Hi, we need our own V-brake, the linear-pull rim brake that clamps a wheel from both sides. It's for trekking bikes, front and rear, and the bike builders want a complete set per wheel with pads. Plan on 300,000 sets a year and a factory cost of about €5 a set. Keep a set under 220 g. It'll live in rain, mud and road salt.

The bike is fixed. Two frame studs, 80 mm apart, 8 mm in diameter, 16 mm long, tapped M6. Each stands on a collar 10 mm across and 6 mm high. The middle spring hole beside it is 2.2 mm wide and 5 mm deep, 9 mm from the stud's centre, on the wheel side and 20° below level. Rims are 19 to 30 mm wide, with the braking track centred 22 to 36 mm above the studs and up to 4° out of true with them. The lever is the long-pull type with 1.5 mm cable; the 5 mm housing comes down from above. A hard stop puts 200 N in the cable at the brake. I want at least 500 N on each pad from that, and no more than 12 mm of cable to close a 1 mm gap on both sides. Nothing may stay bent afterwards, front or rear; take rim friction as 0.5.

When the rider lets go, each side has to open by itself with at least 4 N measured at the cable, because old housings drag. Mechanics must be able to balance left against right without taking anything apart. A wheel with a 40 mm tyre has to come out without tools and without losing the settings. Everything else should set up with a 5 mm hex key and a small cross-head screwdriver. And the rider should see when the pads are finished.

---

## What 200 N in the cable asks for

Two limits bracket the height of the cable above the studs. With the rim track at 36 mm, 500 N per pad needs 500 × 36 / 200 = 90 mm. With the track at 22 mm, 12 mm of cable for 1 mm per side allows 12 × 22 / 2 = 132 mm. I run the cable at about 113 mm.

At mid height that gives 200 × 113 / 30 ≈ 750 N per pad. I take 770 N, with 385 N of rim drag, as the normal hard stop. At 22 mm the press rises to 1,030 N and the drag to 515 N. On a fork the drag pulls the pads away from the frame; at the rear it pushes them toward it, which adds to the bending from the press.

## Choices that fix the layout

| Question | Chosen | Rejected, and why |
|---|---|---|
| Arm length | Cable at 113 mm | 80 mm: 200 × 80 / 36 = 444 N, too weak. 140 mm: 2 × 140 / 22 = 12.7 mm of cable, too much |
| Pad carrier | Post in an upright slot | Parallel links keep the pad level as it wears, but add links and pins to each arm; €5 rules them out |
| Bearing | Bush directly on the stud | A separate inner sleeve spares the stud, but is one more precise piece per side |
| Return | A coil round each pivot | One spring across both arms can't be balanced side to side |
| Arm blank | Forged aluminium | Machining from solid costs too much time on 600,000 arms; die castings yield at roughly 150 MPa, too little for the pad plate's root |

## Arms that widen where they bend

Each arm is a bowed beam with a hub below and a slotted pad plate behind. The highest beam stress is about 69 mm up, where the section is roughly 10 × 5.5 mm: 200 × 44 / (5.5 × 10² / 6) ≈ 96 MPa, against 240 MPa yield for 6061-T6.

The pad plate is 6 mm thick and 38 mm high, and runs down into the hub. Its slot is 7 mm wide and lets the 6 mm post travel from 21 to 37 mm. A bull-nosed cutter leaves a 1.5 mm radius at the root.

## A pivot that stays free with the bolt tight

The bush's bore covers 15.7 mm of the 16 mm stud, so the mounting bolt clamps its washer on the stud's end and leaves 0.3 mm of end play. Its bore is 8.08 mm after pressing in. A thin tail reaches back over the frame collar and carries the spring, its cover and an anchor plate. Flaring the tail holds them without clamping them.

A pin on the anchor plate enters the frame's middle hole. The spring's short leg pushes on an M3 screw in the plate's bent tab; the long leg pushes the arm outward at 78 mm height. Turning the screw changes that side's preload over 3.5 mm of travel. Balancing starts by turning the weak side's screw in, as backing out the strong side's can cost that side its 4 N.

The 2 mm wire gives about 24 N·mm per degree. On a 24 mm rim some 25.6° of wind-up is left after play: 24 × 25.6 / 113 = 5.4 N at the cable. The screw's head seats on the tab before the wire passes about 1,200 MPa, which is my limit.

## Pads that find the rim

Two ball-seated washer pairs, of 8 mm radius, let the post tilt about 10° and toe in about 5°. A radius of 11 mm would stop the tilt at about 7°, 3° short of what the arm's lean and a track 4° out ask for together, and wider bores alone would leave such seats bare on one side. One nut locks height and angle. The spacers are 6 and 3 mm thick, and changing them over moves the pad 3 mm for wide rims.

Each post also carries two 1 mm rings and one of 0.5 mm. Behind the pad goes 0.5 mm of ring for each millimetre, or part of one, that the rim is under 24 mm. From 25 mm up the thin spacer goes inside, and the rings make up the difference to 30 mm in the same way. Rings left over go under the nut, which would otherwise bottom on the post before it clamps.

The braking face is 56 × 9.4 mm, so 770 N presses at about 1.5 MPa before the grooves are taken off. The cross grooves are 3 mm deep, and a ledge on top marks the same depth. A hardened plate in the rubber spreads the post's force; the nearest steel is 3.4 mm below the wear line.

## Turning the cable, and letting the wheel out

The housing comes from above, but the pull must run across. A tube bent 90° turns the cable and ends in a flanged nose, which pushes on the end wall of a yoke hinged to the left arm. Its 1.9 mm liner passes the 1.5 mm cable, and the ferrule's 5.1 mm seat takes the 5 mm housing. A seat cut into the arm itself would tilt with it, by 5.6° between new and worn pads on a 24 mm rim.

The nose's 5 mm spigot sits in a 5.3 mm hole with a 2 mm slot above. Drawn back 5.5 mm, it clears the wall and the cable lifts out through the slot. A rubber boot covers the opening. The right arm clamps the cable in a groove under a washer, which a flat keeps from turning.

## Making 300,000 sets

| Pieces | Material | Process, and what it asks |
|---|---|---|
| Arms | 6061-T6 | Closed-die forged, fitting faces milled, painted; 3° draft, round edges, stock on those faces |
| Bushes | Brass C260 | Turned from tube; a thin, ductile tail |
| Springs | Spring steel wire | Wire formed, two hands |
| Spring covers | PA6-GF30 | Injection moulded; even walls, draft |
| Yoke, anchor plates, clamp washer | S355 sheet, 1.5 mm | Stamped; holes clear of bends |
| Packing rings | S355 sheet, 1 and 0.5 mm | Stamped, zinc |
| Backing plates | C45 | Stamped, hardened |
| Mounting and anchor bolts, pad posts | 23MnB4 | Cold headed, threads rolled, class 8.8, zinc |
| Pins, rivet, collars, pad nuts | C10C | Cold formed, zinc |
| Spacers, convex washers, nose, ferrule | 5052-H32 | Cold formed; shapes that leave the die along their axis |
| Tube | S355 | Bent and chromed; straight ends for the crimps |
| Pads, boot | NBR, EPDM | Moulded; the pad round its steel insert, the boot over a core |

Bought: M3 × 5 centring screws with locking patch, M6 washers and polyethylene liner tube.

## Order of assembly

1. Press each collar on its post with the backing plate between, and mould the pad round them.
2. Press the bushes into the arms; rivet the yoke to the left arm.
3. Rivet the pins into the anchor plates. Fit spring, cover and plate over each bush, then flare its tail.
4. Fit the centring screws, pads, ball washers, spacers, rings and nuts.
5. Crimp nose and ferrule on the lined tube, seat it in the yoke and add the boot.
6. Fit the clamp washer and anchor bolt. The bike builder bolts the arms on the studs, sets spacers and rings to the rim's width and threads the cable.

## Check against the brief

| Target | Verdict |
|---|---|
| Studs, collars, spring holes | Met: 0.08 mm play on the stud; the tail's 10.4 mm bore clears the 10 mm collar; the 2 mm pin enters the 2.2 mm hole by 4.1 of its 5 mm |
| Track 22 to 36 mm, 4° out | Height met: 21 to 37 mm with the arms upright. Toe-in met: about 5°. Tilt met in angle: the arm's own lean takes up to 5° with new pads on a 24 mm rim, and 6° between whole millimetres, so 4 + 6 = 10° is needed. The post meets the convex washer's hole at about 10.5°, as 6.7 × tan 10.5° + 3 / cos 10.5° ≈ 4.3 mm, and about 0.5 mm of seat is left at 10° at its narrowest. At either end of the height range, one way of tilt leaves the pad about 1 mm off the track's middle; that stays open until the slot is made about that much longer at both ends. The seats' hold against the drag has to be tested: with 2.5 mm of packing, 515 × 26.4 ≈ 13,600 N·mm asks for 13,600 / (2 × 0.15 × 8) ≈ 5,700 N in the post at a friction of 0.15 |
| 500 N per pad | Met: about 610 N at the slot's top |
| 12 mm of cable | Met: 10.8 mm at the slot's bottom |
| Rims 19 to 30 mm | Met by estimate, with the rings: without them the boot would go solid on 19 mm rims at about half pad wear, sooner on low tracks, and a good-looking pad would stop gripping. Packing of (24 − 19) / 2 = 2.5 mm a side puts their arms where a 24 mm rim has them, and 24 mm rims get full pad life |
| Nothing stays bent | Missed on paper at one spot: a rear stop with 385 N of drag gives about 92 MPa nominal where the pad plate joins the beam, but I estimate a local peak near 300 MPa in its root, over yield. The 1,030 N case is harder still. Test before release. The root must first be made thicker and rounder, until the 1,030 N stop, now 300 × 1,030 / 770 ≈ 400 MPa, stays under 240 MPa with that packing; it adds weight. The model below doesn't have that root yet, and the root and the ball seats' hold against the drag hold up its release |
| 4 N return | Met on a 24 mm rim: 5.4 N, or 4.6 N with the pads 1 mm clear on the lowest track; there a rim between whole millimetres gets at least 4.3 N. That last 0.3 N rests on a calculated rate and isn't shown for springs at the weak end of their tolerance: measure those, and tighten that tolerance if the screw's last 0.8 mm, worth about 1 N, can't make it up. Missed on a 30 mm rim if the thick spacers stay inside, which is why thin ones go there from 25 mm up. Missed too on the lowest track with a centring screw backed out more than about 0.5 mm, or 0.3 mm between whole millimetres, which is why balancing starts by turning the weak side's screw in; it has 0.8 mm left |
| Balance without dismantling | Met: one outside screw per side |
| 40 mm tyre, no tools | Met without packing: the arms spring out about 29°, leaving about 42 mm between pads at their lowest setting. With 2.5 mm of packing it's about 38 mm, and the arms need a push some 2° further. That takes them 78 × tan 2° ≈ 2.7 mm off the slack springs' long legs, more than the notches are deep, so the legs' return to them has to be checked, and the notches deepened if they miss. The springs fade to nothing there, so a sticky arm needs a push by hand |
| 220 g | Met by estimate: about 196 g, which leaves 24 g for the thicker root, to be weighed; my own budget was 161 g |
| 5 mm key and screwdriver | Met: 5.1 mm sockets in mounting bolts, anchor bolt and pad nuts; cross-head M3 centring screws |
| Visible pad wear | Met: ledge at 3 mm |
| Rain, mud and salt | To be tested: grease and a close fit are the pivot's only seal. The springs, yoke, anchor plates, clamp washer, backing plates (bare at the pads' two pin holes), centring screws and mounting washers have no coating against salt specified yet; one must be chosen first |
| €5 | Not costed, so open until pieces, finishes and assembly are priced at this volume; served by the forged arms, the direct bush, the plain pad post, and stamped and headed small pieces |

One more trade-off: without parallel links the pad sinks nearly 3 mm on the rim over its life, so its height has to be reset. The buyer must still be asked whether that can go into the bikes' service instructions; if not, the pad carrier has to change.

design.py (build123d, millimetres) builds the pieces and their assembly, and ends with product, the parts list, where each made piece names the folder of its shop programs. Its other words: bodies: what moves as one, the first standing still; joins: how the copies of a body hold; joints: a tree, each at 0 in the pose drawn; holds_by: the pair that keeps a setting, or hand, or load; flexible: thin and springy; stops: copies that meet at the end of a range; springs: their two ends; cables: drawn only; order: each copy with the way it comes from, and how far; show: about six seconds of the product at work; stands: false if it is held, hung or bolted down; mounted: what a wall, door or bench holds; slack: loose by nature, but captive; bends: pressed aside as the other moves; part_of: the larger machine; in_place: wound, tied or threaded where it sits; yearly: how many are made in a year; spec: the ratings, loads, sizes and flows of such a product; turn: leaves its place by turning. Part 1 of 2:

FILE: design.py
"""Linear-pull bicycle rim brake: two forged arms with pads, return springs, noodle and boot."""
from functools import cache
from math import atan, cos, degrees, radians, sin, sqrt, tan

from build123d import *


# Frame faces: cantilever boss, stud 8 x 16 tapped M6 x 1, collar 10 x 6, spring hole 2.2
STUD_SPAN, STUD_D, STUD_L, COLLAR_D, COLLAR_L = 80, 8, 16, 10, 6
M6, M6_CORE = 6, 5
SOCKET_AF = 5.1  # for a 5 mm key, ISO 4762: 5.02 to 5.14 after plating
RIGHT, LEFT = 1, -1

# Arm: x outward from the pivot, y back from the hub's face, z up
ARM_L, DRAFT, STOCK = 110, tan(radians(3)), 1.1
PARTING = ((50, 9), (100, 4.5))  # z, y: the dies' parting is level below and above, and slopes between
HUB_R, HUB_FACE_R, HUB_L, HUB_BORE = 10.8, 7.3, 14.5, 10
RIDGE_BOW, OUTER_BOW = (3.9, 66, 178), (11.6, 53, 240)  # furthest x, its z, radius
RIDGE_Y, BAND_Y, BACK_Y = (4, 0.4), (6.6, 1.3), (12.2, 6.7)  # at the pivot and at the top
WEB = [(4.5, -7.9, 7.4), (10.5, -8.4, 7.4), (18, -9.3, 7.3), (25, -9.6, 7.2), (32, -9.6, 7.1), (38, -9.6, 7), (43, -9.5, 7),
       (45.5, -8.3, 6.9), (47.5, -6, 6.8), (50, -3.8, 6.6), (53, -2.1, 6.2), (57, -0.8, 5.5), (62, 0.3, 4.7), (69, 1, 4),
       (76, 1.2, 3.5), (84, 0.8, 3), (92, -0.2, 2.4), (100, -1.6, 1.9), (109, -3.5, 1.5)]  # z, inner edge x, its y
SHOULDER = [(-3, 7.5), (10.9, 17.2), (10.5, -1), (3, -3)]
SHOULDER_Y = (3.8, 11.6)
PLATE_X, PLATE_Z, PLATE_Y, PLATE_FRONT, PLATE_R = (-9, -3), (9.5, 47.5), (11.3, 26.6), 8.5, 8
GUSSET_X, GUSSET_Z = (-9.4, -2), (2, 16)  # carries the pad plate down into the hub
POST_Y, POST_Z, POST_TRAVEL, SLOT_W = 19.3, 30.7, (21, 37), 7
SLOT_Z = POST_TRAVEL[0] + (SLOT_W - M6) / 2, POST_TRAVEL[1] - (SLOT_W - M6) / 2
CUTTER, CUT_TOP, ROOT_R, SPOT_R = 8, 52, 1.5, 12  # a bull-nosed cutter leaves the roots round
PLATE_CUTS = (PLATE_X[0], -1, 5.2, 7.5), (PLATE_X[1], 1, PLATE_Y[0], 4)  # face, its side, floor y, lowest z of the cutter
PEG_X, PEG_Z, PEG_R, PEG_Y = 7.4, 78, 2.8, 16.5
NOTCH_X, NOTCH_W = 6.3, 3  # seat of the spring's long leg
RECESS_R, RECESS_Y, CHANNEL_X, CHANNEL_Z = 9, 10.6, 5.7, (4, 34)  # for the coil and the long leg
CABLE_D, CABLE_Y = 1.5, 2.6  # the bicycle's inner cable
EYE_R, EYE_BOSS_R, EYE_W, EYE_HOLE = 5.3, 4.1, 9.2, 3.6
HEAD_R, HEAD_RISE, HEAD_Y = 5.9, 2.8, (0.2, 11.2)
ANCHOR_Z, SEAT_Y, SEAT_Z, SEAT_D, LIP_Z = 109, 2.2, 108.5, 12.2, 114.7
CABLE_Z, GROOVE_D, GROOVE_DEEP = ANCHOR_Z + 4.3, 2, 0.6  # the cable stands proud of its groove
HEEL_Z, HEEL_H = ANCHOR_Z - 3.3, 0.5  # props the clamp washer level with the flattened cable
BED_Y = SEAT_Y + HEEL_H

# Pivot and return spring
BUSH_D, BUSH_BORE, BUSH_L = HUB_BORE + 0.04, STUD_D + 0.1, STUD_L - 0.3  # pressing in closes the bore by 0.02
TAIL_D, TAIL_BORE, FLARE_H = 11.8, COLLAR_D + 0.4, 0.7
TAIL_L = BUSH_L + COLLAR_L - 0.3  # the flare stays clear of the boss's face
FLARE_Y = TAIL_L - FLARE_H - 0.1
CUP_R, CUP_Y, CUP_MID_Y, FLOOR_T, CUP_HOLE = 10.4, (14.7, 19), 16.5, 1.4, 12.1
FLOOR_Y = CUP_Y[1] - FLOOR_T
WINDOW_X, WINDOW_Z = (3.6, 12), (-13, -1.2)  # clears the short leg over the screw's whole travel
ANCHOR_PLATE_T, ANCHOR_PLATE_R, EAR_R, CUP_EAR_R = 1.5, 9.4, 2.7, 2.9
TAB_X, TAB_W, TAB_BEND_R = 11, 6.4, 1.2
PIN_D, PIN_L, PIN_ORBIT = 2, 4.5, 9
PIN_COLLAR, PIN_HEAD = (3.6, 0.8), (3.4, 1.2)  # diameter, height
PIN_SPIGOT_D, PIN_HOLE = 2.3, 2.4
WIRE, COIL_R, COIL_PITCH, SHORT_LEG, LONG_LEG = 2, 7.3, 2.25, 12.5, PEG_Z + 6
PRELOAD = 33  # degrees with the arms upright, at 24 N mm a degree: about 5.4 N at the cable on a 24 mm rim
SCREW_D, SCREW_PITCH, SCREW_L, SCREW_TILT, SCREW_DROP, SCREW_Y = 3, 0.5, 5, 20, 10, 16.2  # the head seats before the spring passes 1200 MPa
SCREW_TIP = COIL_R + WIRE / 2
SCREW_TRAVEL = [SCREW_TIP + length - TAB_X - ANCHOR_PLATE_T for length in (0, SCREW_L)]  # from out of the tab to its head seated
LEG_LEAN = degrees(atan((SCREW_TIP - NOTCH_X) / (PEG_Z - PEG_R)))
COIL_ANGLE = 2 * 360 + LEG_LEAN - SCREW_TILT
LEG_Y = SCREW_Y - COIL_PITCH * COIL_ANGLE / 360

# Mounting bolt, anchor bolt and their washers
STUD_PROUD, WASHER_T = STUD_L - BUSH_L, 1.6
BOLT_HEAD, BOLT_L, BOLT_SOCKET = (11.4, 4.8), 12, 3.3  # length and socket depth
ANCHOR_HEAD, ANCHOR_TOP_D, ANCHOR_L, ANCHOR_SOCKET = (10, 5.5), 7.6, 10, 3.5
CLAMP_D, CLAMP_HOLE, CLAMP_T, CLAMP_FLAT = 11, 6.2, 1.5, 8  # the flat lies under the arm's lip

# Pad: z from its braking face toward the post, x along the rim, y up
PAD_L, PAD_FACE_L, PAD_H, PAD_FACE_H, PAD_BOW = 63, 56, 11.8, 9.4, 300
PAD_T, PAD_END_T, PAD_SEAM, PAD_STEP = 11.8, 9.6, 4.5, 0.2
CROSS_X, CROSS_W, CROSS_DEEP = 15, 4.2, 3  # the pad is worn out when these grooves are gone
WEAR_LINE_L = 15  # a ledge on top, level with their floor
LATTICE_PITCH, LATTICE_ANGLE, LATTICE_W, LATTICE_DEEP = 13, 28, 1.5, 0.8
LOCATOR_X, LOCATOR_D = 20, 3
BACKING_L, BACKING_W, BACKING_END_W, BACKING_T, BACKING_Z = 45, 9.6, 6.5, 1.8, 9.8  # in the rubber, 5 under the wear line
KEY_HOLE_X, KEY_HOLE_D = 13, 3
POST_HEAD, POST_NECK_AF, POST_FIT_D, COLLAR_BORE = (9.6, 1.6), 6.2, 6.16, 6.1  # the collar is pressed on a knurl
PAD_COLLAR, POST_L = (11.6, 1), 28.3
SPACER_D, SPACER_HOLE, THICK, THIN, BALL_R = 12.5, 6.3, 6, 3, 8
CONVEX_D, CONVEX_HOLE, CONVEX_RIM = 12.8, 8.6, 1.3  # the wide hole lets the post tilt
RING_D, THICK_RING, THIN_RING = 10, 1, 0.5  # no wider than the nut, to pass the spring's long leg
PACKING = 2 * THICK_RING + THIN_RING  # behind the pad on a 19 mm rim, under the nut on a 24 mm one
NUT_D, NUT_TOP_D, NUT_L, NUT_SOCKET = 10, 8.6, 10, 3.3

# Yoke, rivet, noodle and boot
YOKE_L, YOKE_RISE, YOKE_T, YOKE_W, YOKE_BEND_R, YOKE_TILT = 29.5, 2.8, 1.5, 12.6, 1.2, 1
YOKE_EYE_R, YOKE_WAIST, YOKE_END_H, YOKE_CHIN, YOKE_HOLE, YOKE_SLOT = 3.8, 5.2, 7.6, 6, 5.3, 2
RIVET_D, RIVET_HEAD, RIVET_TAIL_D, RIVET_SET = 3.2, (4.6, 1.2), 2.5, (4, 0.7)
NOODLE_D, NOODLE_BORE, NOODLE_R, NOODLE_ANGLE, NOODLE_ENDS = 4, 3, 35, 90, (6.5, 9)
LINER_D, LINER_BORE = 2.7, 1.9
NOSE_D, NOSE_FLANGE, NOSE_BARREL, NOSE_L, NOSE_SOCKET, NOSE_BORE = 5, (7.4, 2), (5.4, 3), 10.5, 3.8, 2
NOSE_SEAT = NOSE_BARREL[1] + NOSE_FLANGE[1]
CRIMP_BORE, LEAD_IN = NOODLE_D + 0.1, 0.3  # slides over the plated tube
FERRULE_D, FERRULE_L, FERRULE_NECK, HOUSING_D, HOUSING_SEAT = 6.6, 15, (5.4, 5), 5.1, 8  # for 5 mm cable housing
BOOT_L, SLEEVE_L, SLEEVE_D, RIB_D, RIB_ROOT_D, RIB_PITCH, RIBS = 37.5, 16.6, 7.3, 9.6, 6.4, 3, 5
BOOT_WALL, BOOT_GRIP, BEAD_D, BEAD_L, BOOT_NECK_D, BOOT_HOLE = 1, NOSE_D - 0.3, 4.4, 2, 3.6, CABLE_D + 0.3

UP = (Align.CENTER, Align.CENTER, Align.MIN)


def rounded(corners):
    """The face within corners (x, y) or (x, y, blend); a blend rounds that corner over its length."""
    points = [Vector(c[:2]) for c in corners]
    ends = [[p + (q - p).normalized() * min(sum(c[2:]), 0.45 * (q - p).length) for q in (points[k - 1], points[(k + 1) % len(points)])]
            for k, (p, c) in enumerate(zip(points, corners))]
    with BuildSketch(mode=Mode.PRIVATE) as outline:
        with BuildLine():
            for k, (before, after) in enumerate(ends):
                Line(ends[k - 1][1], before)
                if before != after:
                    TangentArc(before, after, tangent=points[k] - before)
        make_face()
    return outline.face()


def spin_outline(corners, axis=Axis.Z):
    """Revolves corners (radius, length, blend) about the z or y axis."""
    return Solid.revolve((Plane.XZ if axis == Axis.Z else Plane.XY) * rounded(corners), 360, axis)


def across(y):
    """The sketch plane at depth y, with the arm's x and z; its normal points to the front."""
    return Plane.XZ.offset(-y)


def handed(part, side):
    return part if side == RIGHT else part.mirror(Plane.YZ)


def parting_y(z):
    (z0, y0), (z1, y1) = PARTING
    return y0 + (y1 - y0) * min(max((z - z0) / (z1 - z0), 0), 1)


def beam_section(z, inner, web_y):
    """Ridge, front band, outer flank, back, and the web that runs in to the pad plate."""
    ridge, outer = (x - r + sqrt(r**2 - (z - at) ** 2) for x, at, r in (RIDGE_BOW, OUTER_BOW))
    ridge_y, band_y, back_y = (low + (top - low) * z / ARM_L for low, top in (RIDGE_Y, BAND_Y, BACK_Y))
    mid, lean = parting_y(z), 2 * DRAFT
    rise, run = web_y - ridge_y, ridge - inner
    foot = (ridge - 1.6 * rise * run / (1.6 * rise + run), web_y - 0.5 * rise**2 / (rise + run))
    return [(ridge, ridge_y, 0.6), (outer - lean * (mid - band_y), band_y, 0.7), (outer, mid, 0),
            (outer - lean * (back_y - mid), back_y, 1), (inner + lean * (back_y - mid), back_y, 1), (inner, mid, 0),
            (inner + lean * (mid - web_y), web_y, 1.2), (*foot, 3)]


def eye_outline():
    front, back, mid = CABLE_Y - EYE_W / 2, CABLE_Y + EYE_W / 2, parting_y(ARM_L)
    return [(0, front - STOCK), (EYE_BOSS_R - 0.2, front - STOCK, 0.6), (EYE_BOSS_R, front + 1.5, 0.4), (EYE_R - 0.35, front + 1.9, 0.8),
            (EYE_R, mid), (EYE_R - 0.2, back - 0.6, 1), (EYE_BOSS_R - 0.2, back + STOCK, 0.6), (0, back + STOCK)]


def cable_head():
    """The right arm's oblong head: the anchor bolt in its lower end, the cable's lip on the upper."""
    mid = parting_y(ARM_L)
    with BuildPart(mode=Mode.PRIVATE) as head:
        for y in HEAD_Y:
            with BuildSketch(across(mid)):
                with Locations((0, ANCHOR_Z + HEAD_RISE / 2)):
                    SlotCenterToCenter(HEAD_RISE, 2 * HEAD_R, rotation=90)
            extrude(amount=mid - y, taper=3)
        for end, radius in ((0, 1.5), (-1, 1.2)):
            fillet(head.faces().sort_by(Axis.Y)[end].edges(), radius)
    return head.part


def pad_plate():
    """The plate behind the web, as forged: a round rim, stock on both faces and a blend at its root."""
    (low, high), (inner, outer), front, back = PLATE_Z, PLATE_X, PLATE_FRONT, PLATE_Y[1]
    lean = DRAFT * (back - front)
    with BuildPart(mode=Mode.PRIVATE) as plate:
        with BuildSketch(Plane.YZ):
            Polygon((front, low), (back, low + lean / 2), (back, high - lean / 2), (front, high), align=None)
        extrude(amount=2 * HUB_R, both=True)
        fillet(plate.edges().filter_by(Axis.X).group_by(Axis.Y)[-1], PLATE_R)
        with BuildSketch():
            Polygon((outer + STOCK + lean, front), (outer + STOCK, back + 1), (inner - STOCK, back + 1), (inner - STOCK - lean, front), align=None)
        extrude(amount=ARM_L, mode=Mode.INTERSECT)
        fillet([e for e in plate.edges() if e.center().Y > front + 1 and e.bounding_box().size.X < 1], 3)
        with BuildSketch(Plane.XY.offset(GUSSET_Z[1] - 1)):
            add(rounded([(outer, parting_y(0)), (outer + 6, parting_y(0)), (outer + 2.4, PLATE_Y[0] + 0.4, 1.5), (outer, PLATE_Y[0] + 5)]))
        extrude(amount=high - GUSSET_Z[1] - 2)
    return plate.part


def milled(y, x, z, width):
    """What a bull-nosed cutter takes from the back, down to y: a round pocket, or a track from one z to another."""
    with BuildPart(mode=Mode.PRIVATE) as cut:
        with BuildSketch(across(y)):
            with Locations((x, sum(z) / 2)):
                SlotOverall(z[1] - z[0] + width, width, rotation=90)
        extrude(amount=-PLATE_Y[1])
        fillet(cut.faces().sort_by(Axis.Y)[0].edges(), ROOT_R)
    return cut.part


@cache
def arm_forging(side):
    """An arm as it leaves the trim die, drawn right-handed."""
    mid = parting_y(0)
    with BuildPart() as arm:
        for z, inner, web_y in WEB:
            with BuildSketch(Plane.XY.offset(z)):
                add(rounded(beam_section(z, inner, web_y)))
        loft()
        for y, inset, drop in ((SHOULDER_Y[0], 1, 3.5), (SHOULDER_Y[0] + 1, 0.3, 1.8), (SHOULDER_Y[0] + 2.5, 0.15, 0.3), (mid, 0, 0), (SHOULDER_Y[1], 0.3, 0.4)):
            with BuildSketch(across(y)):
                add(rounded([(x - inset, z - drop * (z > HUB_R), 2.2) for x, z in SHOULDER]))
        loft(ruled=True)
        add(spin_outline([(0, -STOCK), (HUB_FACE_R - 0.8, -STOCK, 0.8), (HUB_FACE_R + 1.2, 1.2, 1.5), (HUB_R - 0.5, 5.5, 2), (HUB_R, mid),
                          (HUB_R - 0.25, HUB_L + STOCK, 0.7), (0, HUB_L + STOCK)], Axis.Y))
        add(pad_plate())
        with BuildSketch(across(PLATE_FRONT - 0.5)):
            with Locations((GUSSET_X[0], GUSSET_Z[0])):
                RectangleRounded(GUSSET_X[1] - GUSSET_X[0], GUSSET_Z[1] - GUSSET_Z[0], 2, align=Align.MIN)
        extrude(amount=PLATE_FRONT - HUB_L - STOCK, taper=3)
        with Locations((PEG_X, 0, PEG_Z)):
            add(spin_outline([(0, parting_y(PEG_Z) - 1), (PEG_R, parting_y(PEG_Z)), (PEG_R - 0.45, PEG_Y, 1.8), (0, PEG_Y)], Axis.Y))
        add(cable_head() if side == RIGHT else Pos(0, 0, ARM_L) * spin_outline(eye_outline(), Axis.Y))
    return arm.part


def make_arm(side):
    with BuildPart() as arm:
        add(arm_forging(side))
        with BuildSketch(across(0)):
            Circle(SPOT_R)
        extrude(amount=2 * STOCK, mode=Mode.SUBTRACT)
        with BuildSketch(across(0)):
            Circle(HUB_BORE / 2)
        extrude(amount=-HUB_L, mode=Mode.SUBTRACT)
        add(milled(HUB_L, 0, (0, 0), 2 * SPOT_R), mode=Mode.SUBTRACT)
        add(milled(RECESS_Y, 0, (0, 0), 2 * RECESS_R), mode=Mode.SUBTRACT)
        add(milled(RECESS_Y, CHANNEL_X, CHANNEL_Z, CUTTER), mode=Mode.SUBTRACT)
        for x, way, y, z in PLATE_CUTS:
            add(milled(y, x + way * CUTTER / 2, (z, CUT_TOP), CUTTER), mode=Mode.SUBTRACT)
        with BuildSketch(Plane.YZ.offset(PLATE_X[0])):
            with Locations((POST_Y, sum(SLOT_Z) / 2)):
                SlotCenterToCenter(SLOT_Z[1] - SLOT_Z[0], SLOT_W, rotation=90)
        extrude(amount=PLATE_X[1] - PLATE_X[0], mode=Mode.SUBTRACT)
        with Locations((NOTCH_X, LEG_Y, PEG_Z)):
            Box(PEG_R, NOTCH_W, 3 * PEG_R, align=(Align.MAX, Align.CENTER, Align.CENTER), mode=Mode.SUBTRACT)
        if side == LEFT:
            for way in (1, -1):
                with BuildSketch(across(CABLE_Y - way * EYE_W / 2)):
                    with Locations((0, ARM_L)):
                        Circle(EYE_R)
                extrude(amount=way * 2 * STOCK, mode=Mode.SUBTRACT)
        else:
            with BuildSketch(across(SEAT_Y)):
                with Locations((0, SEAT_Z)):
                    Circle(SEAT_D / 2)
            extrude(amount=SEAT_Y, mode=Mode.SUBTRACT)
            with BuildSketch(across(BED_Y)):
                Polygon((-HUB_R, HEEL_Z), (HUB_R, HEEL_Z), (HUB_R, LIP_Z), (-HUB_R, LIP_Z), align=None)
            extrude(amount=BED_Y, mode=Mode.SUBTRACT)
            with BuildSketch(Plane.YZ):
                with Locations((BED_Y + GROOVE_DEEP - GROOVE_D, CABLE_Z)):
                    SlotCenterToCenter(GROOVE_D, GROOVE_D)
            extrude(amount=HEAD_R, both=True, mode=Mode.SUBTRACT)
        with BuildSketch(across(0)):
            with Locations((0, ANCHOR_Z if side == RIGHT else ARM_L)):
                Circle(M6 / 2 if side == RIGHT else EYE_HOLE / 2)
        extrude(amount=HUB_L, both=True, mode=Mode.SUBTRACT)
    return handed(arm.part, side)


def make_left_arm():
    return make_arm(LEFT)


def make_right_arm():
    return make_arm(RIGHT)


def make_bush():
    """A cone flares its tail, and bottoms on the step in its bore: housing and anchor plate take no force and stay free."""
    bore, tail = TAIL_BORE / 2, TAIL_D / 2
    with BuildPart() as bush:
        with BuildSketch(Plane.XZ):
            Polygon((BUSH_BORE / 2, 0), (BUSH_D / 2 - 0.2, 0), (BUSH_D / 2, 0.6), (BUSH_D / 2, RECESS_Y), (tail, RECESS_Y), (tail, FLARE_Y),
                    (tail + FLARE_H, FLARE_Y + FLARE_H), (tail + FLARE_H, TAIL_L), (bore + FLARE_H - 0.2, TAIL_L), (bore, FLARE_Y + 0.3),
                    (bore, BUSH_L), (BUSH_BORE / 2, BUSH_L), align=None)
        revolve(axis=Axis.Z)
    return bush.part


def spring_path():
    """The long leg from its tip, two turns round the bush, and the short leg; each leg eases out of the coil's pitch."""
    start, end = Rot(0, -LEG_LEAN, 0), Rot(0, -SCREW_TILT, 0)
    coil = Helix(COIL_PITCH, SCREW_Y - LEG_Y, COIL_R, mode=Mode.PRIVATE).moved(start * Plane((0, LEG_Y, 0), (1, 0, 0), (0, 1, 0)).location)
    with BuildLine(mode=Mode.PRIVATE) as path:
        for turn, y, length, k, way in ((start, LEG_Y, LONG_LEG, 0, -1), (end, SCREW_Y, -SHORT_LEG, 1, 1)):
            tip, root = ((turn * Pos(COIL_R, y, z)).position for z in (length, -way * WIRE))
            leg = Line(tip, root)
            Spline(root, coil @ k, tangents=(leg % 1, -way * (coil % k)))
        add(coil)
    return path.wire()


def make_spring(side):
    path = spring_path()
    with BuildPart() as spring:
        with BuildSketch(Plane(path @ 0, z_dir=path % 0)):
            Circle(WIRE / 2)
        sweep(path=path)
    return handed(spring.part, side)


def make_left_spring():
    return make_spring(LEFT)


def make_right_spring():
    return make_spring(RIGHT)

def housing_room():
    """The room for the coil, with a window for the short leg."""
    (x0, x1), (z0, z1) = WINDOW_X, WINDOW_Z
    with BuildPart(mode=Mode.PRIVATE) as room:
        with BuildSketch(across(FLOOR_Y)):
            Circle(RECESS_R)
        extrude(amount=HUB_L / 2, taper=-1)
        with BuildSketch(across(FLOOR_Y)):
            Polygon((x0, z0), (x1, z0), (x1, z1), (x0, z1), align=None)
        extrude(amount=HUB_L / 2, taper=-1)
        fillet(room.faces().sort_by(Axis.Y)[-1].edges(), 0.4)
    return room.part


def make_housing(side):
    """A cover over the coil, with an ear that the pin's head keys into; x lies along the centring screw."""
    (front, back), lean = CUP_Y, 0.05
    with BuildPart() as cup:
        add(spin_outline([(0, front), (CUP_R - lean, front), (CUP_R, CUP_MID_Y), (CUP_R - lean, back), (0, back)], Axis.Y))
        with BuildSketch(across(CUP_MID_Y)):
            with Locations((-PIN_ORBIT, 0)):
                Circle(CUP_EAR_R)
        extrude(amount=CUP_MID_Y - back, taper=1)
        add(housing_room(), mode=Mode.SUBTRACT)
        with BuildSketch(across(back)):
            Circle(CUP_HOLE / 2)
            with Locations((-PIN_ORBIT, 0)):
                Circle(PIN_HEAD[0] / 2 + 0.1)
        extrude(amount=FLOOR_T, mode=Mode.SUBTRACT)
    return handed(cup.part, side)


def make_left_housing():
    return make_housing(LEFT)


def make_right_housing():
    return make_housing(RIGHT)


TAB_ROOT_X, TAB_ROOT_Y = TAB_X - TAB_BEND_R, CUP_Y[1] - TAB_BEND_R


def anchor_outline():
    """The anchor plate up to its bend: a ring, an ear for the pin, and an arm for the tab."""
    top, bottom = TAB_W / 2 - SCREW_DROP, -TAB_W / 2 - SCREW_DROP
    with BuildSketch(mode=Mode.PRIVATE) as outline:
        Circle(ANCHOR_PLATE_R)
        with Locations((-PIN_ORBIT, 0)):
            Circle(EAR_R)
        Polygon((0, top), (0, 0.5 - ANCHOR_PLATE_R), (TAB_ROOT_X - 2, bottom), (TAB_ROOT_X, bottom), (TAB_ROOT_X, top), align=None)
        fillet([v for v in outline.vertices() if v.X < TAB_ROOT_X - 1 and abs(v.Y) > 1], 1)
        Circle(CUP_HOLE / 2, mode=Mode.SUBTRACT)
        with Locations((-PIN_ORBIT, 0)):
            Circle(PIN_HOLE / 2, mode=Mode.SUBTRACT)
    return outline.sketch

def make_anchor_plate(side):
    """Takes the spring's thrust from the centring screw, in its tapped tab, to the pin."""
    with BuildPart() as plate:
        with BuildSketch(across(CUP_Y[1])):
            add(anchor_outline())
        extrude(amount=-ANCHOR_PLATE_T)
        with BuildSketch(Plane((TAB_ROOT_X, TAB_ROOT_Y, -SCREW_DROP))):
            Circle(TAB_BEND_R + ANCHOR_PLATE_T)
            Circle(TAB_BEND_R, mode=Mode.SUBTRACT)
            Rectangle(TAB_W, TAB_W, align=Align.MIN, mode=Mode.INTERSECT)
        extrude(amount=TAB_W / 2, both=True)
        with BuildSketch(Plane.YZ.offset(TAB_X)):
            with Locations((SCREW_Y, -SCREW_DROP)):
                SlotCenterPoint((TAB_W, 0), (0, 0), TAB_W)
            Rectangle(2 * TAB_ROOT_Y, 4 * SCREW_DROP, mode=Mode.INTERSECT)
            with Locations((SCREW_Y, -SCREW_DROP)):
                Circle(SCREW_D / 2, mode=Mode.SUBTRACT)
        extrude(amount=ANCHOR_PLATE_T)
    return handed(plate.part, side)


def make_left_anchor_plate():
    return make_anchor_plate(LEFT)


def make_right_anchor_plate():
    return make_anchor_plate(RIGHT)


def make_anchor_pin():
    """Riveted into the anchor plate; the shank enters the boss's middle spring hole."""
    (d, h), r, spigot, collar, top = PIN_HEAD, PIN_D / 2, PIN_SPIGOT_D / 2, PIN_COLLAR[0] / 2, ANCHOR_PLATE_T + PIN_COLLAR[1]
    with BuildPart() as pin:
        add(spin_outline([(0, -h), (d / 2, -h), (d / 2, 0), (spigot, 0), (spigot, ANCHOR_PLATE_T), (collar, ANCHOR_PLATE_T), (collar, top, 0.2),
                          (r, top, 0.2), (r, top + PIN_L, 0.3), (0, top + PIN_L)]))
    return pin.part


def hexagon_socket(top, depth):
    with BuildSketch(Plane.XY.offset(top), mode=Mode.PRIVATE) as socket:
        RegularPolygon(SOCKET_AF / 2, 6, major_radius=False)
    return Solid.extrude(socket.sketch.face(), (0, 0, -depth))


def shank(length):
    return [(M6 / 2, 0), (M6 / 2, 0.6 - length), (M6 / 2 - 0.6, -length), (0, -length)]


def make_mounting_bolt():
    d, h = BOLT_HEAD
    with BuildPart() as bolt:
        add(spin_outline([(0, h), (3.2, h), (d / 2, h - 1.3, 3), (d / 2, 0, 0.2), *shank(BOLT_L)]))
        add(hexagon_socket(h, BOLT_SOCKET), mode=Mode.SUBTRACT)
    return bolt.part


def make_anchor_bolt():
    d, h = ANCHOR_HEAD
    with BuildPart() as bolt:
        add(spin_outline([(0, h), (ANCHOR_TOP_D / 2, h, 0.5), (d / 2, 1, 0.4), (d / 2, 0, 0.2), *shank(ANCHOR_L)]))
        add(hexagon_socket(h, ANCHOR_SOCKET), mode=Mode.SUBTRACT)
    return bolt.part


def make_washer():
    """ISO 7089 M6."""
    with BuildPart() as washer:
        Cylinder(6, WASHER_T, align=UP)
        Hole(3.2)
    return washer.part


def make_clamp_washer():
    """Its flat keeps it from turning with the bolt and scrubbing the cable."""
    with BuildPart() as washer:
        with BuildSketch():
            Circle(CLAMP_D / 2)
            RectangleRounded(CLAMP_FLAT, LIP_Z - ANCHOR_Z - 0.2, 1, align=(Align.CENTER, Align.MIN))
        extrude(amount=CLAMP_T)
        Hole(CLAMP_HOLE / 2)
    return washer.part


def make_centring_screw():
    """ISO 7045 M3 x 5."""
    with BuildPart() as screw:
        add(spin_outline([(0, 2.4), (2.8, 2.4, 1.3), (2.8, 0), (SCREW_D / 2, 0), (SCREW_D / 2, 0.36 - SCREW_L), (1.15, -SCREW_L), (0, -SCREW_L)]))
        with Locations((0, 0, 2.4)):
            for turn in (0, 90):
                Box(3, 0.7, 2.8, rotation=(0, 0, turn), mode=Mode.SUBTRACT)
    return screw.part


def rim_sag(x):
    return sqrt(PAD_BOW**2 - x**2) - PAD_BOW


def bowed_strip(length, height, radius):
    """An outline that follows the rim."""
    x, sag = length / 2, rim_sag(length / 2)
    with BuildSketch(mode=Mode.PRIVATE) as strip:
        with BuildLine():
            top, bottom = (ThreePointArc((-x, y + sag), (0, y), (x, y + sag)) for y in (height / 2, -height / 2))
            Line(top @ 0, bottom @ 0)
            Line(top @ 1, bottom @ 1)
        make_face()
        fillet(strip.vertices(), radius)
    return strip.sketch


LOCATORS = [(way * LOCATOR_X, rim_sag(LOCATOR_X)) for way in (1, -1)]


def make_backing_plate():
    """A hardened leaf, widest at the post, that spreads the post's force along the pad."""
    edge = [(-BACKING_L / 2, BACKING_END_W), (-POST_HEAD[0], BACKING_W), (POST_HEAD[0], BACKING_W), (BACKING_L / 2, BACKING_END_W)]
    with BuildPart() as plate:
        with BuildSketch(Plane.XY.offset(BACKING_Z)):
            add(rounded([(way * x, rim_sag(x) - way * width / 2, 2) for way in (1, -1) for x, width in edge]))
            RegularPolygon(POST_NECK_AF / 2 + 0.05, 6, major_radius=False, mode=Mode.SUBTRACT)
            with Locations([(way * KEY_HOLE_X, rim_sag(KEY_HOLE_X)) for way in (1, -1)]):
                Circle(KEY_HOLE_D / 2, mode=Mode.SUBTRACT)
        extrude(amount=-BACKING_T)
    return plate.part


POST_SEAT, HEAD_Z = PAD_T + PAD_COLLAR[1], BACKING_Z - BACKING_T


def make_pad_post():
    """It passes through the backing plate, keyed by a hexagon neck; the nut clamps the plate between its head and the collar."""
    (d, h), fit = POST_HEAD, POST_FIT_D / 2
    with BuildPart() as post:
        add(spin_outline([(0, HEAD_Z - h), (d / 2, HEAD_Z - h, 0.5), (d / 2, HEAD_Z), (fit, HEAD_Z), (fit, POST_SEAT - 0.5),
                          *[(r, POST_SEAT - z) for r, z in shank(POST_L)]]))
        with BuildSketch(Plane.XY.offset(HEAD_Z)):
            RegularPolygon(POST_NECK_AF / 2, 6, major_radius=False)
        extrude(amount=BACKING_T - 0.2)
    return post.part


def make_pad_collar():
    bore, foot, flange = COLLAR_BORE / 2, POST_HEAD[0] / 2, PAD_COLLAR[0] / 2
    with BuildPart() as collar:
        add(spin_outline([(bore, BACKING_Z), (foot, BACKING_Z), (foot, PAD_T, 0.4), (flange, PAD_T), (flange, POST_SEAT, 0.2), (bore, POST_SEAT)]))
    return collar.part


@cache
def pad_insert():
    """What the rubber is moulded round; head and collar shut it out of the plate's hole."""
    with BuildPart() as insert:
        with Locations((0, 0, HEAD_Z)):
            Cylinder(POST_HEAD[0] / 2 - 0.5, BACKING_T, align=UP)
        add([make_backing_plate(), make_pad_post(), make_pad_collar()])
    return insert.part


@cache
def pad_block():
    """The pad's outside, with the holes of the pins that hold the backing plate in the mould."""
    with BuildPart() as pad:
        for rows in (((0, PAD_FACE_L, PAD_FACE_H), (PAD_SEAM, PAD_L - 2 * PAD_STEP, PAD_H - 2 * PAD_STEP)),
                     ((PAD_SEAM, PAD_L, PAD_H), (PAD_T, PAD_L - 0.8, PAD_H - 1))):
            for z, length, height in rows:
                with BuildSketch(Plane.XY.offset(z)):
                    add(bowed_strip(length, height, 2.2))
            loft()
        for way in (1, -1):
            with BuildSketch(Plane.XZ):
                with BuildLine():
                    back = TangentArc((way * (PAD_COLLAR[0] / 2 + 0.5), PAD_T), (way * (PAD_L / 2 + 1), PAD_END_T), tangent=(way, -0.03))
                    Polyline(back @ 1, (way * (PAD_L / 2 + 1), PAD_T), back @ 0)
                make_face()
            extrude(amount=PAD_H, both=True, mode=Mode.SUBTRACT)
        with BuildSketch(Plane.XY.offset(PAD_SEAM)):
            Circle(PAD_COLLAR[0] / 2)
        extrude(amount=PAD_T - PAD_SEAM)
        with BuildSketch(Plane.XY.offset(CROSS_DEEP)):
            with Locations((0, PAD_H / 2 - 1.1)):
                add(bowed_strip(WEAR_LINE_L, 2, 0.3))
        extrude(amount=PAD_SEAM - CROSS_DEEP)
        with BuildSketch():
            with GridLocations(LATTICE_PITCH, 0, 3, 1):
                for way in (1, -1):
                    Rectangle(2.5 * PAD_H, LATTICE_W, rotation=way * LATTICE_ANGLE)
            Rectangle(2 * CROSS_X, 2 * PAD_H, mode=Mode.INTERSECT)
        extrude(amount=LATTICE_DEEP, mode=Mode.SUBTRACT)
        with BuildSketch(Plane.XZ):
            with GridLocations(2 * CROSS_X, 0, 2, 1):
                Trapezoid(CROSS_W, CROSS_DEEP, 80, align=(Align.CENTER, Align.MIN))
        extrude(amount=PAD_H, both=True, mode=Mode.SUBTRACT)
        with BuildSketch(Plane.XY.offset(BACKING_Z)):
            with Locations(LOCATORS):
                Circle(LOCATOR_D / 2)
        extrude(amount=PAD_T, mode=Mode.SUBTRACT)
    return pad.part


def make_pad():
    with BuildPart() as pad:
        add(pad_block())
        add(pad_insert(), mode=Mode.SUBTRACT)
    return pad.part


def ball_rise(d):
    """How far the ball seat stands from its centre at diameter d."""
    return sqrt(BALL_R**2 - d**2 / 4)


CUP_D = SPACER_D - 1  # the seat ends in a land
CONVEX_SINK = ball_rise(CONVEX_D) - CONVEX_RIM  # from the ball's centre to the washer's flat face
SEAT_GAP = ball_rise(CUP_D) - CONVEX_SINK  # from the pad plate to a spacer's rim


def make_convex_washer():
    with BuildPart() as washer:
        Cylinder(CONVEX_D / 2, BALL_R, align=UP)
        with Locations((0, 0, -CONVEX_SINK)):
            Sphere(BALL_R, mode=Mode.INTERSECT)
        Hole(CONVEX_HOLE / 2)
    return washer.part


def make_spacer(height):
    with BuildPart() as spacer:
        Cylinder(SPACER_D / 2, height, align=UP)
        fillet(spacer.edges().sort_by(Axis.Z)[-1], 0.4)
        with Locations((0, 0, -ball_rise(CUP_D))):
            Sphere(BALL_R, mode=Mode.SUBTRACT)
        Hole(SPACER_HOLE / 2)
    return spacer.part


def make_thick_spacer():
    return make_spacer(THICK)


def make_thin_spacer():
    return make_spacer(THIN)


def make_ring(height):
    with BuildPart() as ring:
        Cylinder(RING_D / 2, height, align=UP)
        Hole(SPACER_HOLE / 2)
    return ring.part


def make_thick_ring():
    return make_ring(THICK_RING)


def make_thin_ring():
    return make_ring(THIN_RING)


def nut_outline(bore=M6):
    return [(bore / 2, 0), (NUT_D / 2, 0, 0.3), (NUT_D / 2, NUT_L / 2, 1), (NUT_TOP_D / 2, NUT_L, 0.5),
            (M6_CORE / 2 - 0.1, NUT_L), (M6_CORE / 2 - 0.1, NUT_L - NUT_SOCKET), (bore / 2, NUT_L - NUT_SOCKET)]


def make_pad_nut():
    with BuildPart() as nut:
        add(spin_outline(nut_outline()))
        add(hexagon_socket(NUT_L, NUT_SOCKET), mode=Mode.SUBTRACT)
    return nut.part


CHEEK_L = YOKE_L - YOKE_T - YOKE_BEND_R
WALL_W = YOKE_W - 2 * (YOKE_T + YOKE_BEND_R)


def cheek_outline():
    """A waisted cheek that rises from the rivet to the start of the bend."""
    with BuildSketch(mode=Mode.PRIVATE) as cheek:
        with BuildLine():
            top, bottom = (ThreePointArc(Vector(YOKE_EYE_R, 0).rotate(Axis.Z, 6 + way * 80) - (0, YOKE_RISE),
                                         (CHEEK_L / 2, (way * YOKE_WAIST - YOKE_RISE) / 2), (CHEEK_L, way * YOKE_END_H / 2)) for way in (1, -1))
            ThreePointArc(top @ 0, (-YOKE_EYE_R, -YOKE_RISE), bottom @ 0)
            Line(top @ 1, bottom @ 1)
        make_face()
    return cheek.sketch


def wall_outline():
    """The end wall, with the nose's hole, the cable's entry slot, and a chin that ties its halves together."""
    x, z = WALL_W / 2, YOKE_END_H / 2
    with BuildSketch(mode=Mode.PRIVATE) as wall:
        add(rounded([(x, z), (-x, z), (-x, -z), (0.7 - x, -z, 0.4), (1.3 - x, -YOKE_CHIN, 1), (x - 1.3, -YOKE_CHIN, 1), (x - 0.7, -z, 0.4), (x, -z)]))
        Circle(YOKE_HOLE / 2, mode=Mode.SUBTRACT)
        Rectangle(YOKE_SLOT, YOKE_END_H, align=(Align.CENTER, Align.MIN), mode=Mode.SUBTRACT)
    return wall.sketch


def make_yoke():
    with BuildPart() as yoke:
        with BuildSketch():
            for inset, mode in ((0, Mode.ADD), (YOKE_T, Mode.SUBTRACT)):
                RectangleRounded(2 * (YOKE_L - inset), YOKE_W - 2 * inset, YOKE_BEND_R + YOKE_T - inset, mode=mode)
            split(bisect_by=Plane.YZ.offset(CHEEK_L))
            Rectangle(3 * YOKE_L, WALL_W, mode=Mode.SUBTRACT)
        extrude(amount=YOKE_END_H / 2, both=True)
        with BuildSketch(Plane.YZ.offset(YOKE_L - YOKE_T)):
            add(wall_outline())
        extrude(amount=YOKE_T)
        for y, hole in ((YOKE_T - YOKE_W / 2, RIVET_D + 0.1), (YOKE_W / 2, RIVET_TAIL_D + 0.1)):
            with BuildSketch(across(y)):
                add(cheek_outline())
                with Locations((0, -YOKE_RISE)):
                    Circle(hole / 2, mode=Mode.SUBTRACT)
            extrude(amount=YOKE_T)
    return yoke.part


def make_rivet():
    """Its shoulder takes the riveting blow, so that the cheeks don't pinch the eye."""
    (d, h), (head_d, head_h), shoulder = RIVET_SET, RIVET_HEAD, YOKE_T - YOKE_W
    with BuildPart() as rivet:
        add(spin_outline([(0, head_h), (head_d / 2 - 1, head_h, 1.3), (head_d / 2, 0.3, 0.3), (head_d / 2, 0), (RIVET_D / 2, 0), (RIVET_D / 2, shoulder),
                          (RIVET_TAIL_D / 2, shoulder), (RIVET_TAIL_D / 2, -YOKE_W), (d / 2, -YOKE_W), (d / 2, -YOKE_W - h), (0, -YOKE_W - h)]))
    return rivet.part


def noodle_path():
    """From the floor of the nose's socket, back and up to the ferrule."""
    with BuildLine(Plane.XZ) as path:
        Line((0, 0), (-NOODLE_ENDS[0], 0))
        JernArc((-NOODLE_ENDS[0], 0), (-1, 0), NOODLE_R, -NOODLE_ANGLE)
        Line((-NOODLE_ENDS[0] - NOODLE_R, NOODLE_R), (-NOODLE_ENDS[0] - NOODLE_R, NOODLE_R + NOODLE_ENDS[1]))
    return path.wire()


def make_noodle(d=NOODLE_D, bore=NOODLE_BORE):
    with BuildPart() as tube:
        with BuildSketch(Plane.YZ):
            Circle(d / 2)
            Circle(bore / 2, mode=Mode.SUBTRACT)
        sweep(path=noodle_path())
    return tube.part


def make_liner():
    return make_noodle(LINER_D, LINER_BORE)


def crimp_socket(depth):
    return [(CRIMP_BORE / 2, depth), (CRIMP_BORE / 2, LEAD_IN), (CRIMP_BORE / 2 + LEAD_IN, 0)]


def make_nose():
    """Barrel, flange, and a smooth spigot that draws out of the yoke without catching."""
    (barrel, h), flange, r = NOSE_BARREL, NOSE_FLANGE[0] / 2, NOSE_D / 2
    with BuildPart() as nose:
        add(spin_outline([(barrel / 2, 0), (barrel / 2, h), (flange, h, 0.4), (flange, NOSE_SEAT, 0.2), (r, NOSE_SEAT), (r, NOSE_L - 1.3),
                          (r - 0.6, NOSE_L), (NOSE_BORE / 2, NOSE_L), (NOSE_BORE / 2, NOSE_SOCKET), *crimp_socket(NOSE_SOCKET)]))
    return nose.part


def make_ferrule():
    """A funnel under the housing's seat leads the cable into the liner."""
    (neck, h), r, seat, bore = FERRULE_NECK, FERRULE_D / 2, FERRULE_L - HOUSING_SEAT, NOSE_BORE / 2
    with BuildPart() as ferrule:
        add(spin_outline([(neck / 2, 0), (neck / 2, h - 1), (r, h + 0.5), (r, FERRULE_L, 0.2), (HOUSING_D / 2, FERRULE_L), (HOUSING_D / 2, seat),
                          (bore + 0.5, seat), (bore, seat - 0.6), (bore, h + 0.5), *crimp_socket(h + 0.5)]))
    return ferrule.part


def boot_outline(wall=0):
    """Sleeve, bellows and cone; with a wall, the core inside them."""
    crest, root, first = RIB_D / 2 - wall, RIB_ROOT_D / 2 - wall, SLEEVE_L + RIB_PITCH / 2
    folds = [p for k in range(RIBS) for p in ((root - 0.2, first + k * RIB_PITCH, 0.4), (crest + 0.3, first + (k + 0.5) * RIB_PITCH, 0.6))]
    if wall:
        return [(0, 0), (BOOT_GRIP / 2, 0), (BOOT_GRIP / 2, NOSE_L - NOSE_SEAT - YOKE_T), (crest - 0.1, SLEEVE_L - 0.6, 0.6), *folds,
                (BOOT_HOLE / 2, BOOT_L - BEAD_L - 0.6), (BOOT_HOLE / 2, BOOT_L), (0, BOOT_L)]
    return [(0, 0), (SLEEVE_D / 2, 0, 0.4), (crest, SLEEVE_L, 0.6), *folds, (BOOT_NECK_D / 2, BOOT_L - BEAD_L, 0.2),
            (BEAD_D / 2, BOOT_L - BEAD_L + 0.3, 0.4), (BEAD_D / 2, BOOT_L, 0.8), (0, BOOT_L)]


def make_boot():
    with BuildPart() as boot:
        add(spin_outline(boot_outline()))
        add(spin_outline(boot_outline(BOOT_WALL)), mode=Mode.SUBTRACT)
    return boot.part


SIDES = (LEFT, RIGHT)
FORWARD, REARWARD = Rot(90, 0, 0), Rot(-90, 0, 0)


def pivot(side):
    return Pos(side * STUD_SPAN / 2, 0, HUB_R)


def on_post(side, x, way=1):
    """On the pad post at the arm's x, with z pointing outward (1) or inward (-1), and y up."""
    return pivot(side) * Plane((side * x, POST_Y, POST_Z), (0, side * way, 0), (side * way, 0, 0)).location


def cup_at(side):
    return pivot(side) * Rot(0, -side * SCREW_TILT, 0)


def on_screw(side, length):
    return cup_at(side) * Pos(side * (SCREW_TIP + length), SCREW_Y, -SCREW_DROP) * Rot(0, side * 90, 0)


PAD_FACE_X = PLATE_X[0] - SEAT_GAP - THICK - POST_SEAT
WASHER_X = PLATE_X[1] + SEAT_GAP + THIN
RING_X = WASHER_X + WASHER_T
NUT_X = RING_X + PACKING
RIVET_AT = pivot(LEFT) * Pos(0, CABLE_Y, ARM_L) * Rot(0, -YOKE_TILT, 0)
YOKE_AT = RIVET_AT * Pos(0, 0, YOKE_RISE)
NOSE_AT = YOKE_AT * Pos(YOKE_L - YOKE_T - NOSE_SEAT, 0, 0)
NOODLE_AT = NOSE_AT * Pos(NOSE_SOCKET, 0, 0)
FERRULE_AT = NOODLE_AT * Pos(-NOODLE_ENDS[0] - NOODLE_R, 0, NOODLE_R + NOODLE_ENDS[1] - FERRULE_NECK[1] - 0.5)
BOOT_AT = YOKE_AT * Pos(YOKE_L, 0, 0) * Rot(0, 90, 0)
SEAT_AT = pivot(RIGHT) * Pos(0, SEAT_Y, ANCHOR_Z) * FORWARD

if __name__ == "__main__":
    bush, pin, bolt, washer, screw = make_bush(), make_anchor_pin(), make_mounting_bolt(), make_washer(), make_centring_screw()
    pad, backing, post, collar, nut = make_pad(), make_backing_plate(), make_pad_post(), make_pad_collar(), make_pad_nut()
    thick, thin, convex = make_thick_spacer(), make_thin_spacer(), make_convex_washer()
    thick_ring, thin_ring = make_thick_ring(), make_thin_ring()
    assembly = Compound(children=[
        pivot(LEFT) * make_left_arm(),  # Left arm-1
        pivot(RIGHT) * make_right_arm(),  # Right arm-1
        *[pivot(s) * REARWARD * bush for s in SIDES],  # Bush
        pivot(LEFT) * make_left_spring(),  # Left spring-1
        pivot(RIGHT) * make_right_spring(),  # Right spring-1
        cup_at(LEFT) * make_left_housing(),  # Left housing-1
        cup_at(RIGHT) * make_right_housing(),  # Right housing-1
        cup_at(LEFT) * make_left_anchor_plate(),  # Left anchor plate-1
        cup_at(RIGHT) * make_right_anchor_plate(),  # Right anchor plate-1
        *[cup_at(s) * Pos(-s * PIN_ORBIT, CUP_Y[1], 0) * REARWARD * pin for s in SIDES],  # Anchor pin
        *[on_screw(s, SCREW_L) * screw for s in SIDES],  # Centring screw
        *[pivot(s) * FORWARD * Pos(0, 0, STUD_PROUD) * washer for s in SIDES],  # Mounting washer
        *[pivot(s) * FORWARD * Pos(0, 0, STUD_PROUD + WASHER_T) * bolt for s in SIDES],  # Mounting bolt
        *[on_post(s, PAD_FACE_X) * pad for s in SIDES],  # Pad
        *[on_post(s, PAD_FACE_X) * backing for s in SIDES],  # Backing plate
        *[on_post(s, PAD_FACE_X) * post for s in SIDES],  # Pad post
        *[on_post(s, PAD_FACE_X) * collar for s in SIDES],  # Pad collar
        *[on_post(s, PLATE_X[0] - SEAT_GAP, -1) * thick for s in SIDES],  # Thick spacer
        *[on_post(s, x, way) * convex for x, way in zip(PLATE_X, (-1, 1)) for s in SIDES],  # Convex washer
        *[on_post(s, PLATE_X[1] + SEAT_GAP) * thin for s in SIDES],  # Thin spacer
        *[on_post(s, WASHER_X) * washer for s in SIDES],  # Pad washer
        *[on_post(s, RING_X + k * THICK_RING) * thick_ring for k in (0, 1) for s in SIDES],  # Thick ring
        *[on_post(s, NUT_X - THIN_RING) * thin_ring for s in SIDES],  # Thin ring
        *[on_post(s, NUT_X) * nut for s in SIDES],  # Pad nut
        YOKE_AT * make_yoke(),  # Yoke-1
        RIVET_AT * FORWARD * Pos(0, 0, YOKE_W / 2) * make_rivet(),  # Rivet-1
        NOSE_AT * Rot(0, 90, 0) * make_nose(),  # Nose-1
        NOODLE_AT * make_noodle(),  # Noodle-1
        NOODLE_AT * make_liner(),  # Liner-1
        FERRULE_AT * make_ferrule(),  # Ferrule-1
        BOOT_AT * make_boot(),  # Boot-1
        SEAT_AT * make_clamp_washer(),  # Clamp washer-1
        SEAT_AT * Pos(0, 0, CLAMP_T) * make_anchor_bolt(),  # Anchor bolt-1
    ])


def at(place, x=0, y=0, z=0):
    return tuple((place * Pos(x, y, z)).position)


def made(name, material, finish, **more):
    return {name: {"folder": name.lower().replace(" ", "_"), "material": material, "finish": finish, **more}}


def m6(male, start, end):
    return [{"male": male, "d": M6, "pitch": 1, "from": start, "to": end}]


def tab_thread(side):
    return [{"male": False, "d": SCREW_D, "pitch": SCREW_PITCH, "from": [side * TAB_X, SCREW_Y, -SCREW_DROP],
             "to": [side * (TAB_X + ANCHOR_PLATE_T), SCREW_Y, -SCREW_DROP]}]

def pad_stack(n):
    names = "Pad", "Backing plate", "Pad post", "Pad collar", "Thick spacer", "Convex washer", "Thin spacer", "Pad washer", "Thick ring", "Thin ring"
    return [*(f"{name}-{n}" for name in names), f"Convex washer-{n + 2}", f"Thick ring-{n + 2}"]


def joints(side, n, title):
    hand, screw = title.lower(), on_screw(side, 0)
    return [
        # The bush turns on the bicycle's stud, which is not drawn and carries the braking loads
        {"name": f"{hand} arm", "type": "hinge", "on": "frame", "moves": f"{hand} arm", "at": at(pivot(side), y=STUD_L / 2),
         "axis": [0, -side, 0], "range": SWING},
        # Backed out 2.7 mm, the screw leaves the spring's short leg resting on the tab
        {"name": f"{hand} centring", "type": "screw", "on": "frame", "moves": f"{hand} screw", "at": at(screw, z=TAB_X - SCREW_TIP),
         "axis": list(-Plane(screw).z_dir), "pitch": SCREW_PITCH, "range": [360 * mm / SCREW_PITCH for mm in SCREW_TRAVEL], "comes_out": True},
        # With its nut loose the pad also tilts 10 and toes 5 degrees on the ball seats
        {"name": f"{hand} pad", "type": "turn-slide", "on": f"{hand} arm", "moves": f"{hand} pad", "at": at(on_post(side, PLATE_X[0])),
         "axis": [0, 0, 1], "about": [side, 0, 0], "range": {"slide": [z - POST_Z for z in POST_TRAVEL], "turn": [-180, 180]},
         "after": {f"{hand} nut": 360}, "holds_by": [f"Convex washer-{n + 2}", f"{title} arm-1"]},
        {"name": f"{hand} nut", "type": "screw", "on": f"{hand} pad", "moves": f"{hand} nut", "at": at(on_post(side, NUT_X)),
         "axis": [side, 0, 0], "pitch": 1, "range": [0, 360 * (PAD_FACE_X + POST_SEAT + POST_L - NUT_X)], "comes_out": True},
    ]


def put(copy, way, travel):
    return {"put": [copy], "from": way, "travel": travel}


def arm_steps(side, n, hand):
    out, inward, behind = [side, 0, 0], [-side, 0, 0], [0, 1, 0]
    return [
        {"group": f"{hand} pad", "steps": [{"put": [f"Backing plate-{n}"]}, put(f"Pad post-{n}", inward, 35), put(f"Pad collar-{n}", out, 35),
                                           put(f"Pad-{n}", inward, 15), put(f"Thick spacer-{n}", out, 30), put(f"Convex washer-{n}", out, 30)]},
        {"group": f"{hand} anchor", "steps": [{"put": [f"{hand} anchor plate-1"]}, put(f"Anchor pin-{n}", behind, 10)]},
        put(f"{hand} arm-1", out, 60), put(f"Bush-{n}", behind, 20), put(f"{hand} spring-1", behind, 25),
        put(f"{hand} housing-1", behind, 20), put(f"@{hand} anchor", behind, 15),
        put(f"Centring screw-{n}", list(Plane(on_screw(side, 0)).z_dir), 15), put(f"@{hand} pad", inward, 25),
        *[put(copy, out, 30) for copy in (f"Convex washer-{n + 2}", f"Thin spacer-{n}", f"Pad washer-{n}",
                                          f"Thick ring-{n}", f"Thick ring-{n + 2}", f"Thin ring-{n}", f"Pad nut-{n}")],
    ]


def swing(angle, seconds):
    """Cable and housing close both arms by the angle; the cable keeps the yoke level."""
    return {"move": {"left arm": angle, "right arm": angle, "yoke": angle}, "seconds": seconds}


def both(joint, value, seconds):
    return {"move": {f"left {joint}": value, f"right {joint}": value}, "seconds": seconds}


def in_noodle(angle):
    """The cable's place and way at that angle back along the bend."""
    c, s = cos(radians(angle)), sin(radians(angle))
    return ["noodle", at(NOODLE_AT, -NOODLE_ENDS[0] - NOODLE_R * s, 0, NOODLE_R * (1 - c)), [c, 0, -s]]


HANDS = ((LEFT, 1, "Left"), (RIGHT, 2, "Right"))
SWING = [-30, 5]  # from unhooked, with room for a 50 mm tyre, to squeezed by hand; pads worn by 3 mm meet a 24 mm rim at 2
CABLE_PULL, PAD_PRESS, PAD_DRAG = 200, 770, 385
FRONT = [0, -1, 0]

product = {
    "name": "Linear-pull bicycle rim brake",
    "yearly": 300000,
    "part_of": "bicycle",
    "stands": False,
    "mounted": [f"{name}-{n}" for name in ("Mounting bolt", "Mounting washer", "Anchor pin") for n in (1, 2)],
    "pieces": {
        **made("Left arm", "aluminium 6061-T6", "black paint"),
        **made("Right arm", "aluminium 6061-T6", "black paint", threads=m6(False, [0, BED_Y, ANCHOR_Z], [0, HEAD_Y[1], ANCHOR_Z])),
        **made("Bush", "brass C260", "brass", set=True),
        **made("Left spring", "spring steel", "blackened steel", flexible=True),
        **made("Right spring", "spring steel", "blackened steel", flexible=True),
        **made("Left housing", "PA6-GF30", "black plastic"),
        **made("Right housing", "PA6-GF30", "black plastic"),
        **made("Left anchor plate", "structural steel S355", "blackened steel", threads=tab_thread(LEFT)),
        **made("Right anchor plate", "structural steel S355", "blackened steel", threads=tab_thread(RIGHT)),
        **made("Anchor pin", "cold-heading steel C10C", "blackened steel", set=True),
        "Centring screw": {"bought": "ISO7045 M3x5 with locking patch", "finish": "blackened steel"},
        "Mounting washer": {"bought": "ISO7089 M6", "finish": "blackened steel"},
        # The mounting bolts get a locking patch too, after plating
        **made("Mounting bolt", "bolt steel 23MnB4", "blackened steel", hosted=True),
        **made("Pad", "rubber NBR", "black rubber"),
        **made("Backing plate", "steel C45", "blackened steel"),
        **made("Pad post", "bolt steel 23MnB4", "blackened steel", threads=m6(True, [0, 0, POST_SEAT + 2], [0, 0, POST_SEAT + POST_L])),
        **made("Pad collar", "cold-heading steel C10C", "blackened steel"),
        **made("Thick spacer", "aluminium 5052-H32", "aluminium"),
        **made("Convex washer", "aluminium 5052-H32", "#3c3c3c aluminium"),
        **made("Thin spacer", "aluminium 5052-H32", "aluminium"),
        "Pad washer": {"bought": "ISO7089 M6", "finish": "zinc steel"},
        **made("Thick ring", "structural steel S355", "zinc steel"),
        **made("Thin ring", "structural steel S355", "zinc steel"),
        **made("Pad nut", "cold-heading steel C10C", "#c9c08a steel", threads=m6(False, [0, 0, 0], [0, 0, NUT_L - NUT_SOCKET])),
        **made("Yoke", "structural steel S355", "blackened steel"),
        **made("Rivet", "cold-heading steel C10C", "blackened steel", set=True),
        **made("Nose", "aluminium 5052-H32", "aluminium"),
        **made("Noodle", "structural steel S355", "chrome"),
        "Liner": {"bought": "polyethylene liner tube 2.7 x 1.9", "material": "HDPE", "finish": "white plastic", "flexible": True},
        **made("Ferrule", "aluminium 5052-H32", "aluminium"),
        **made("Boot", "rubber EPDM", "black rubber"),
        **made("Clamp washer", "structural steel S355", "blackened steel"),
        **made("Anchor bolt", "bolt steel 23MnB4", "blackened steel", threads=m6(True, [0, 0, -1.5], [0, 0, -ANCHOR_L])),
    },
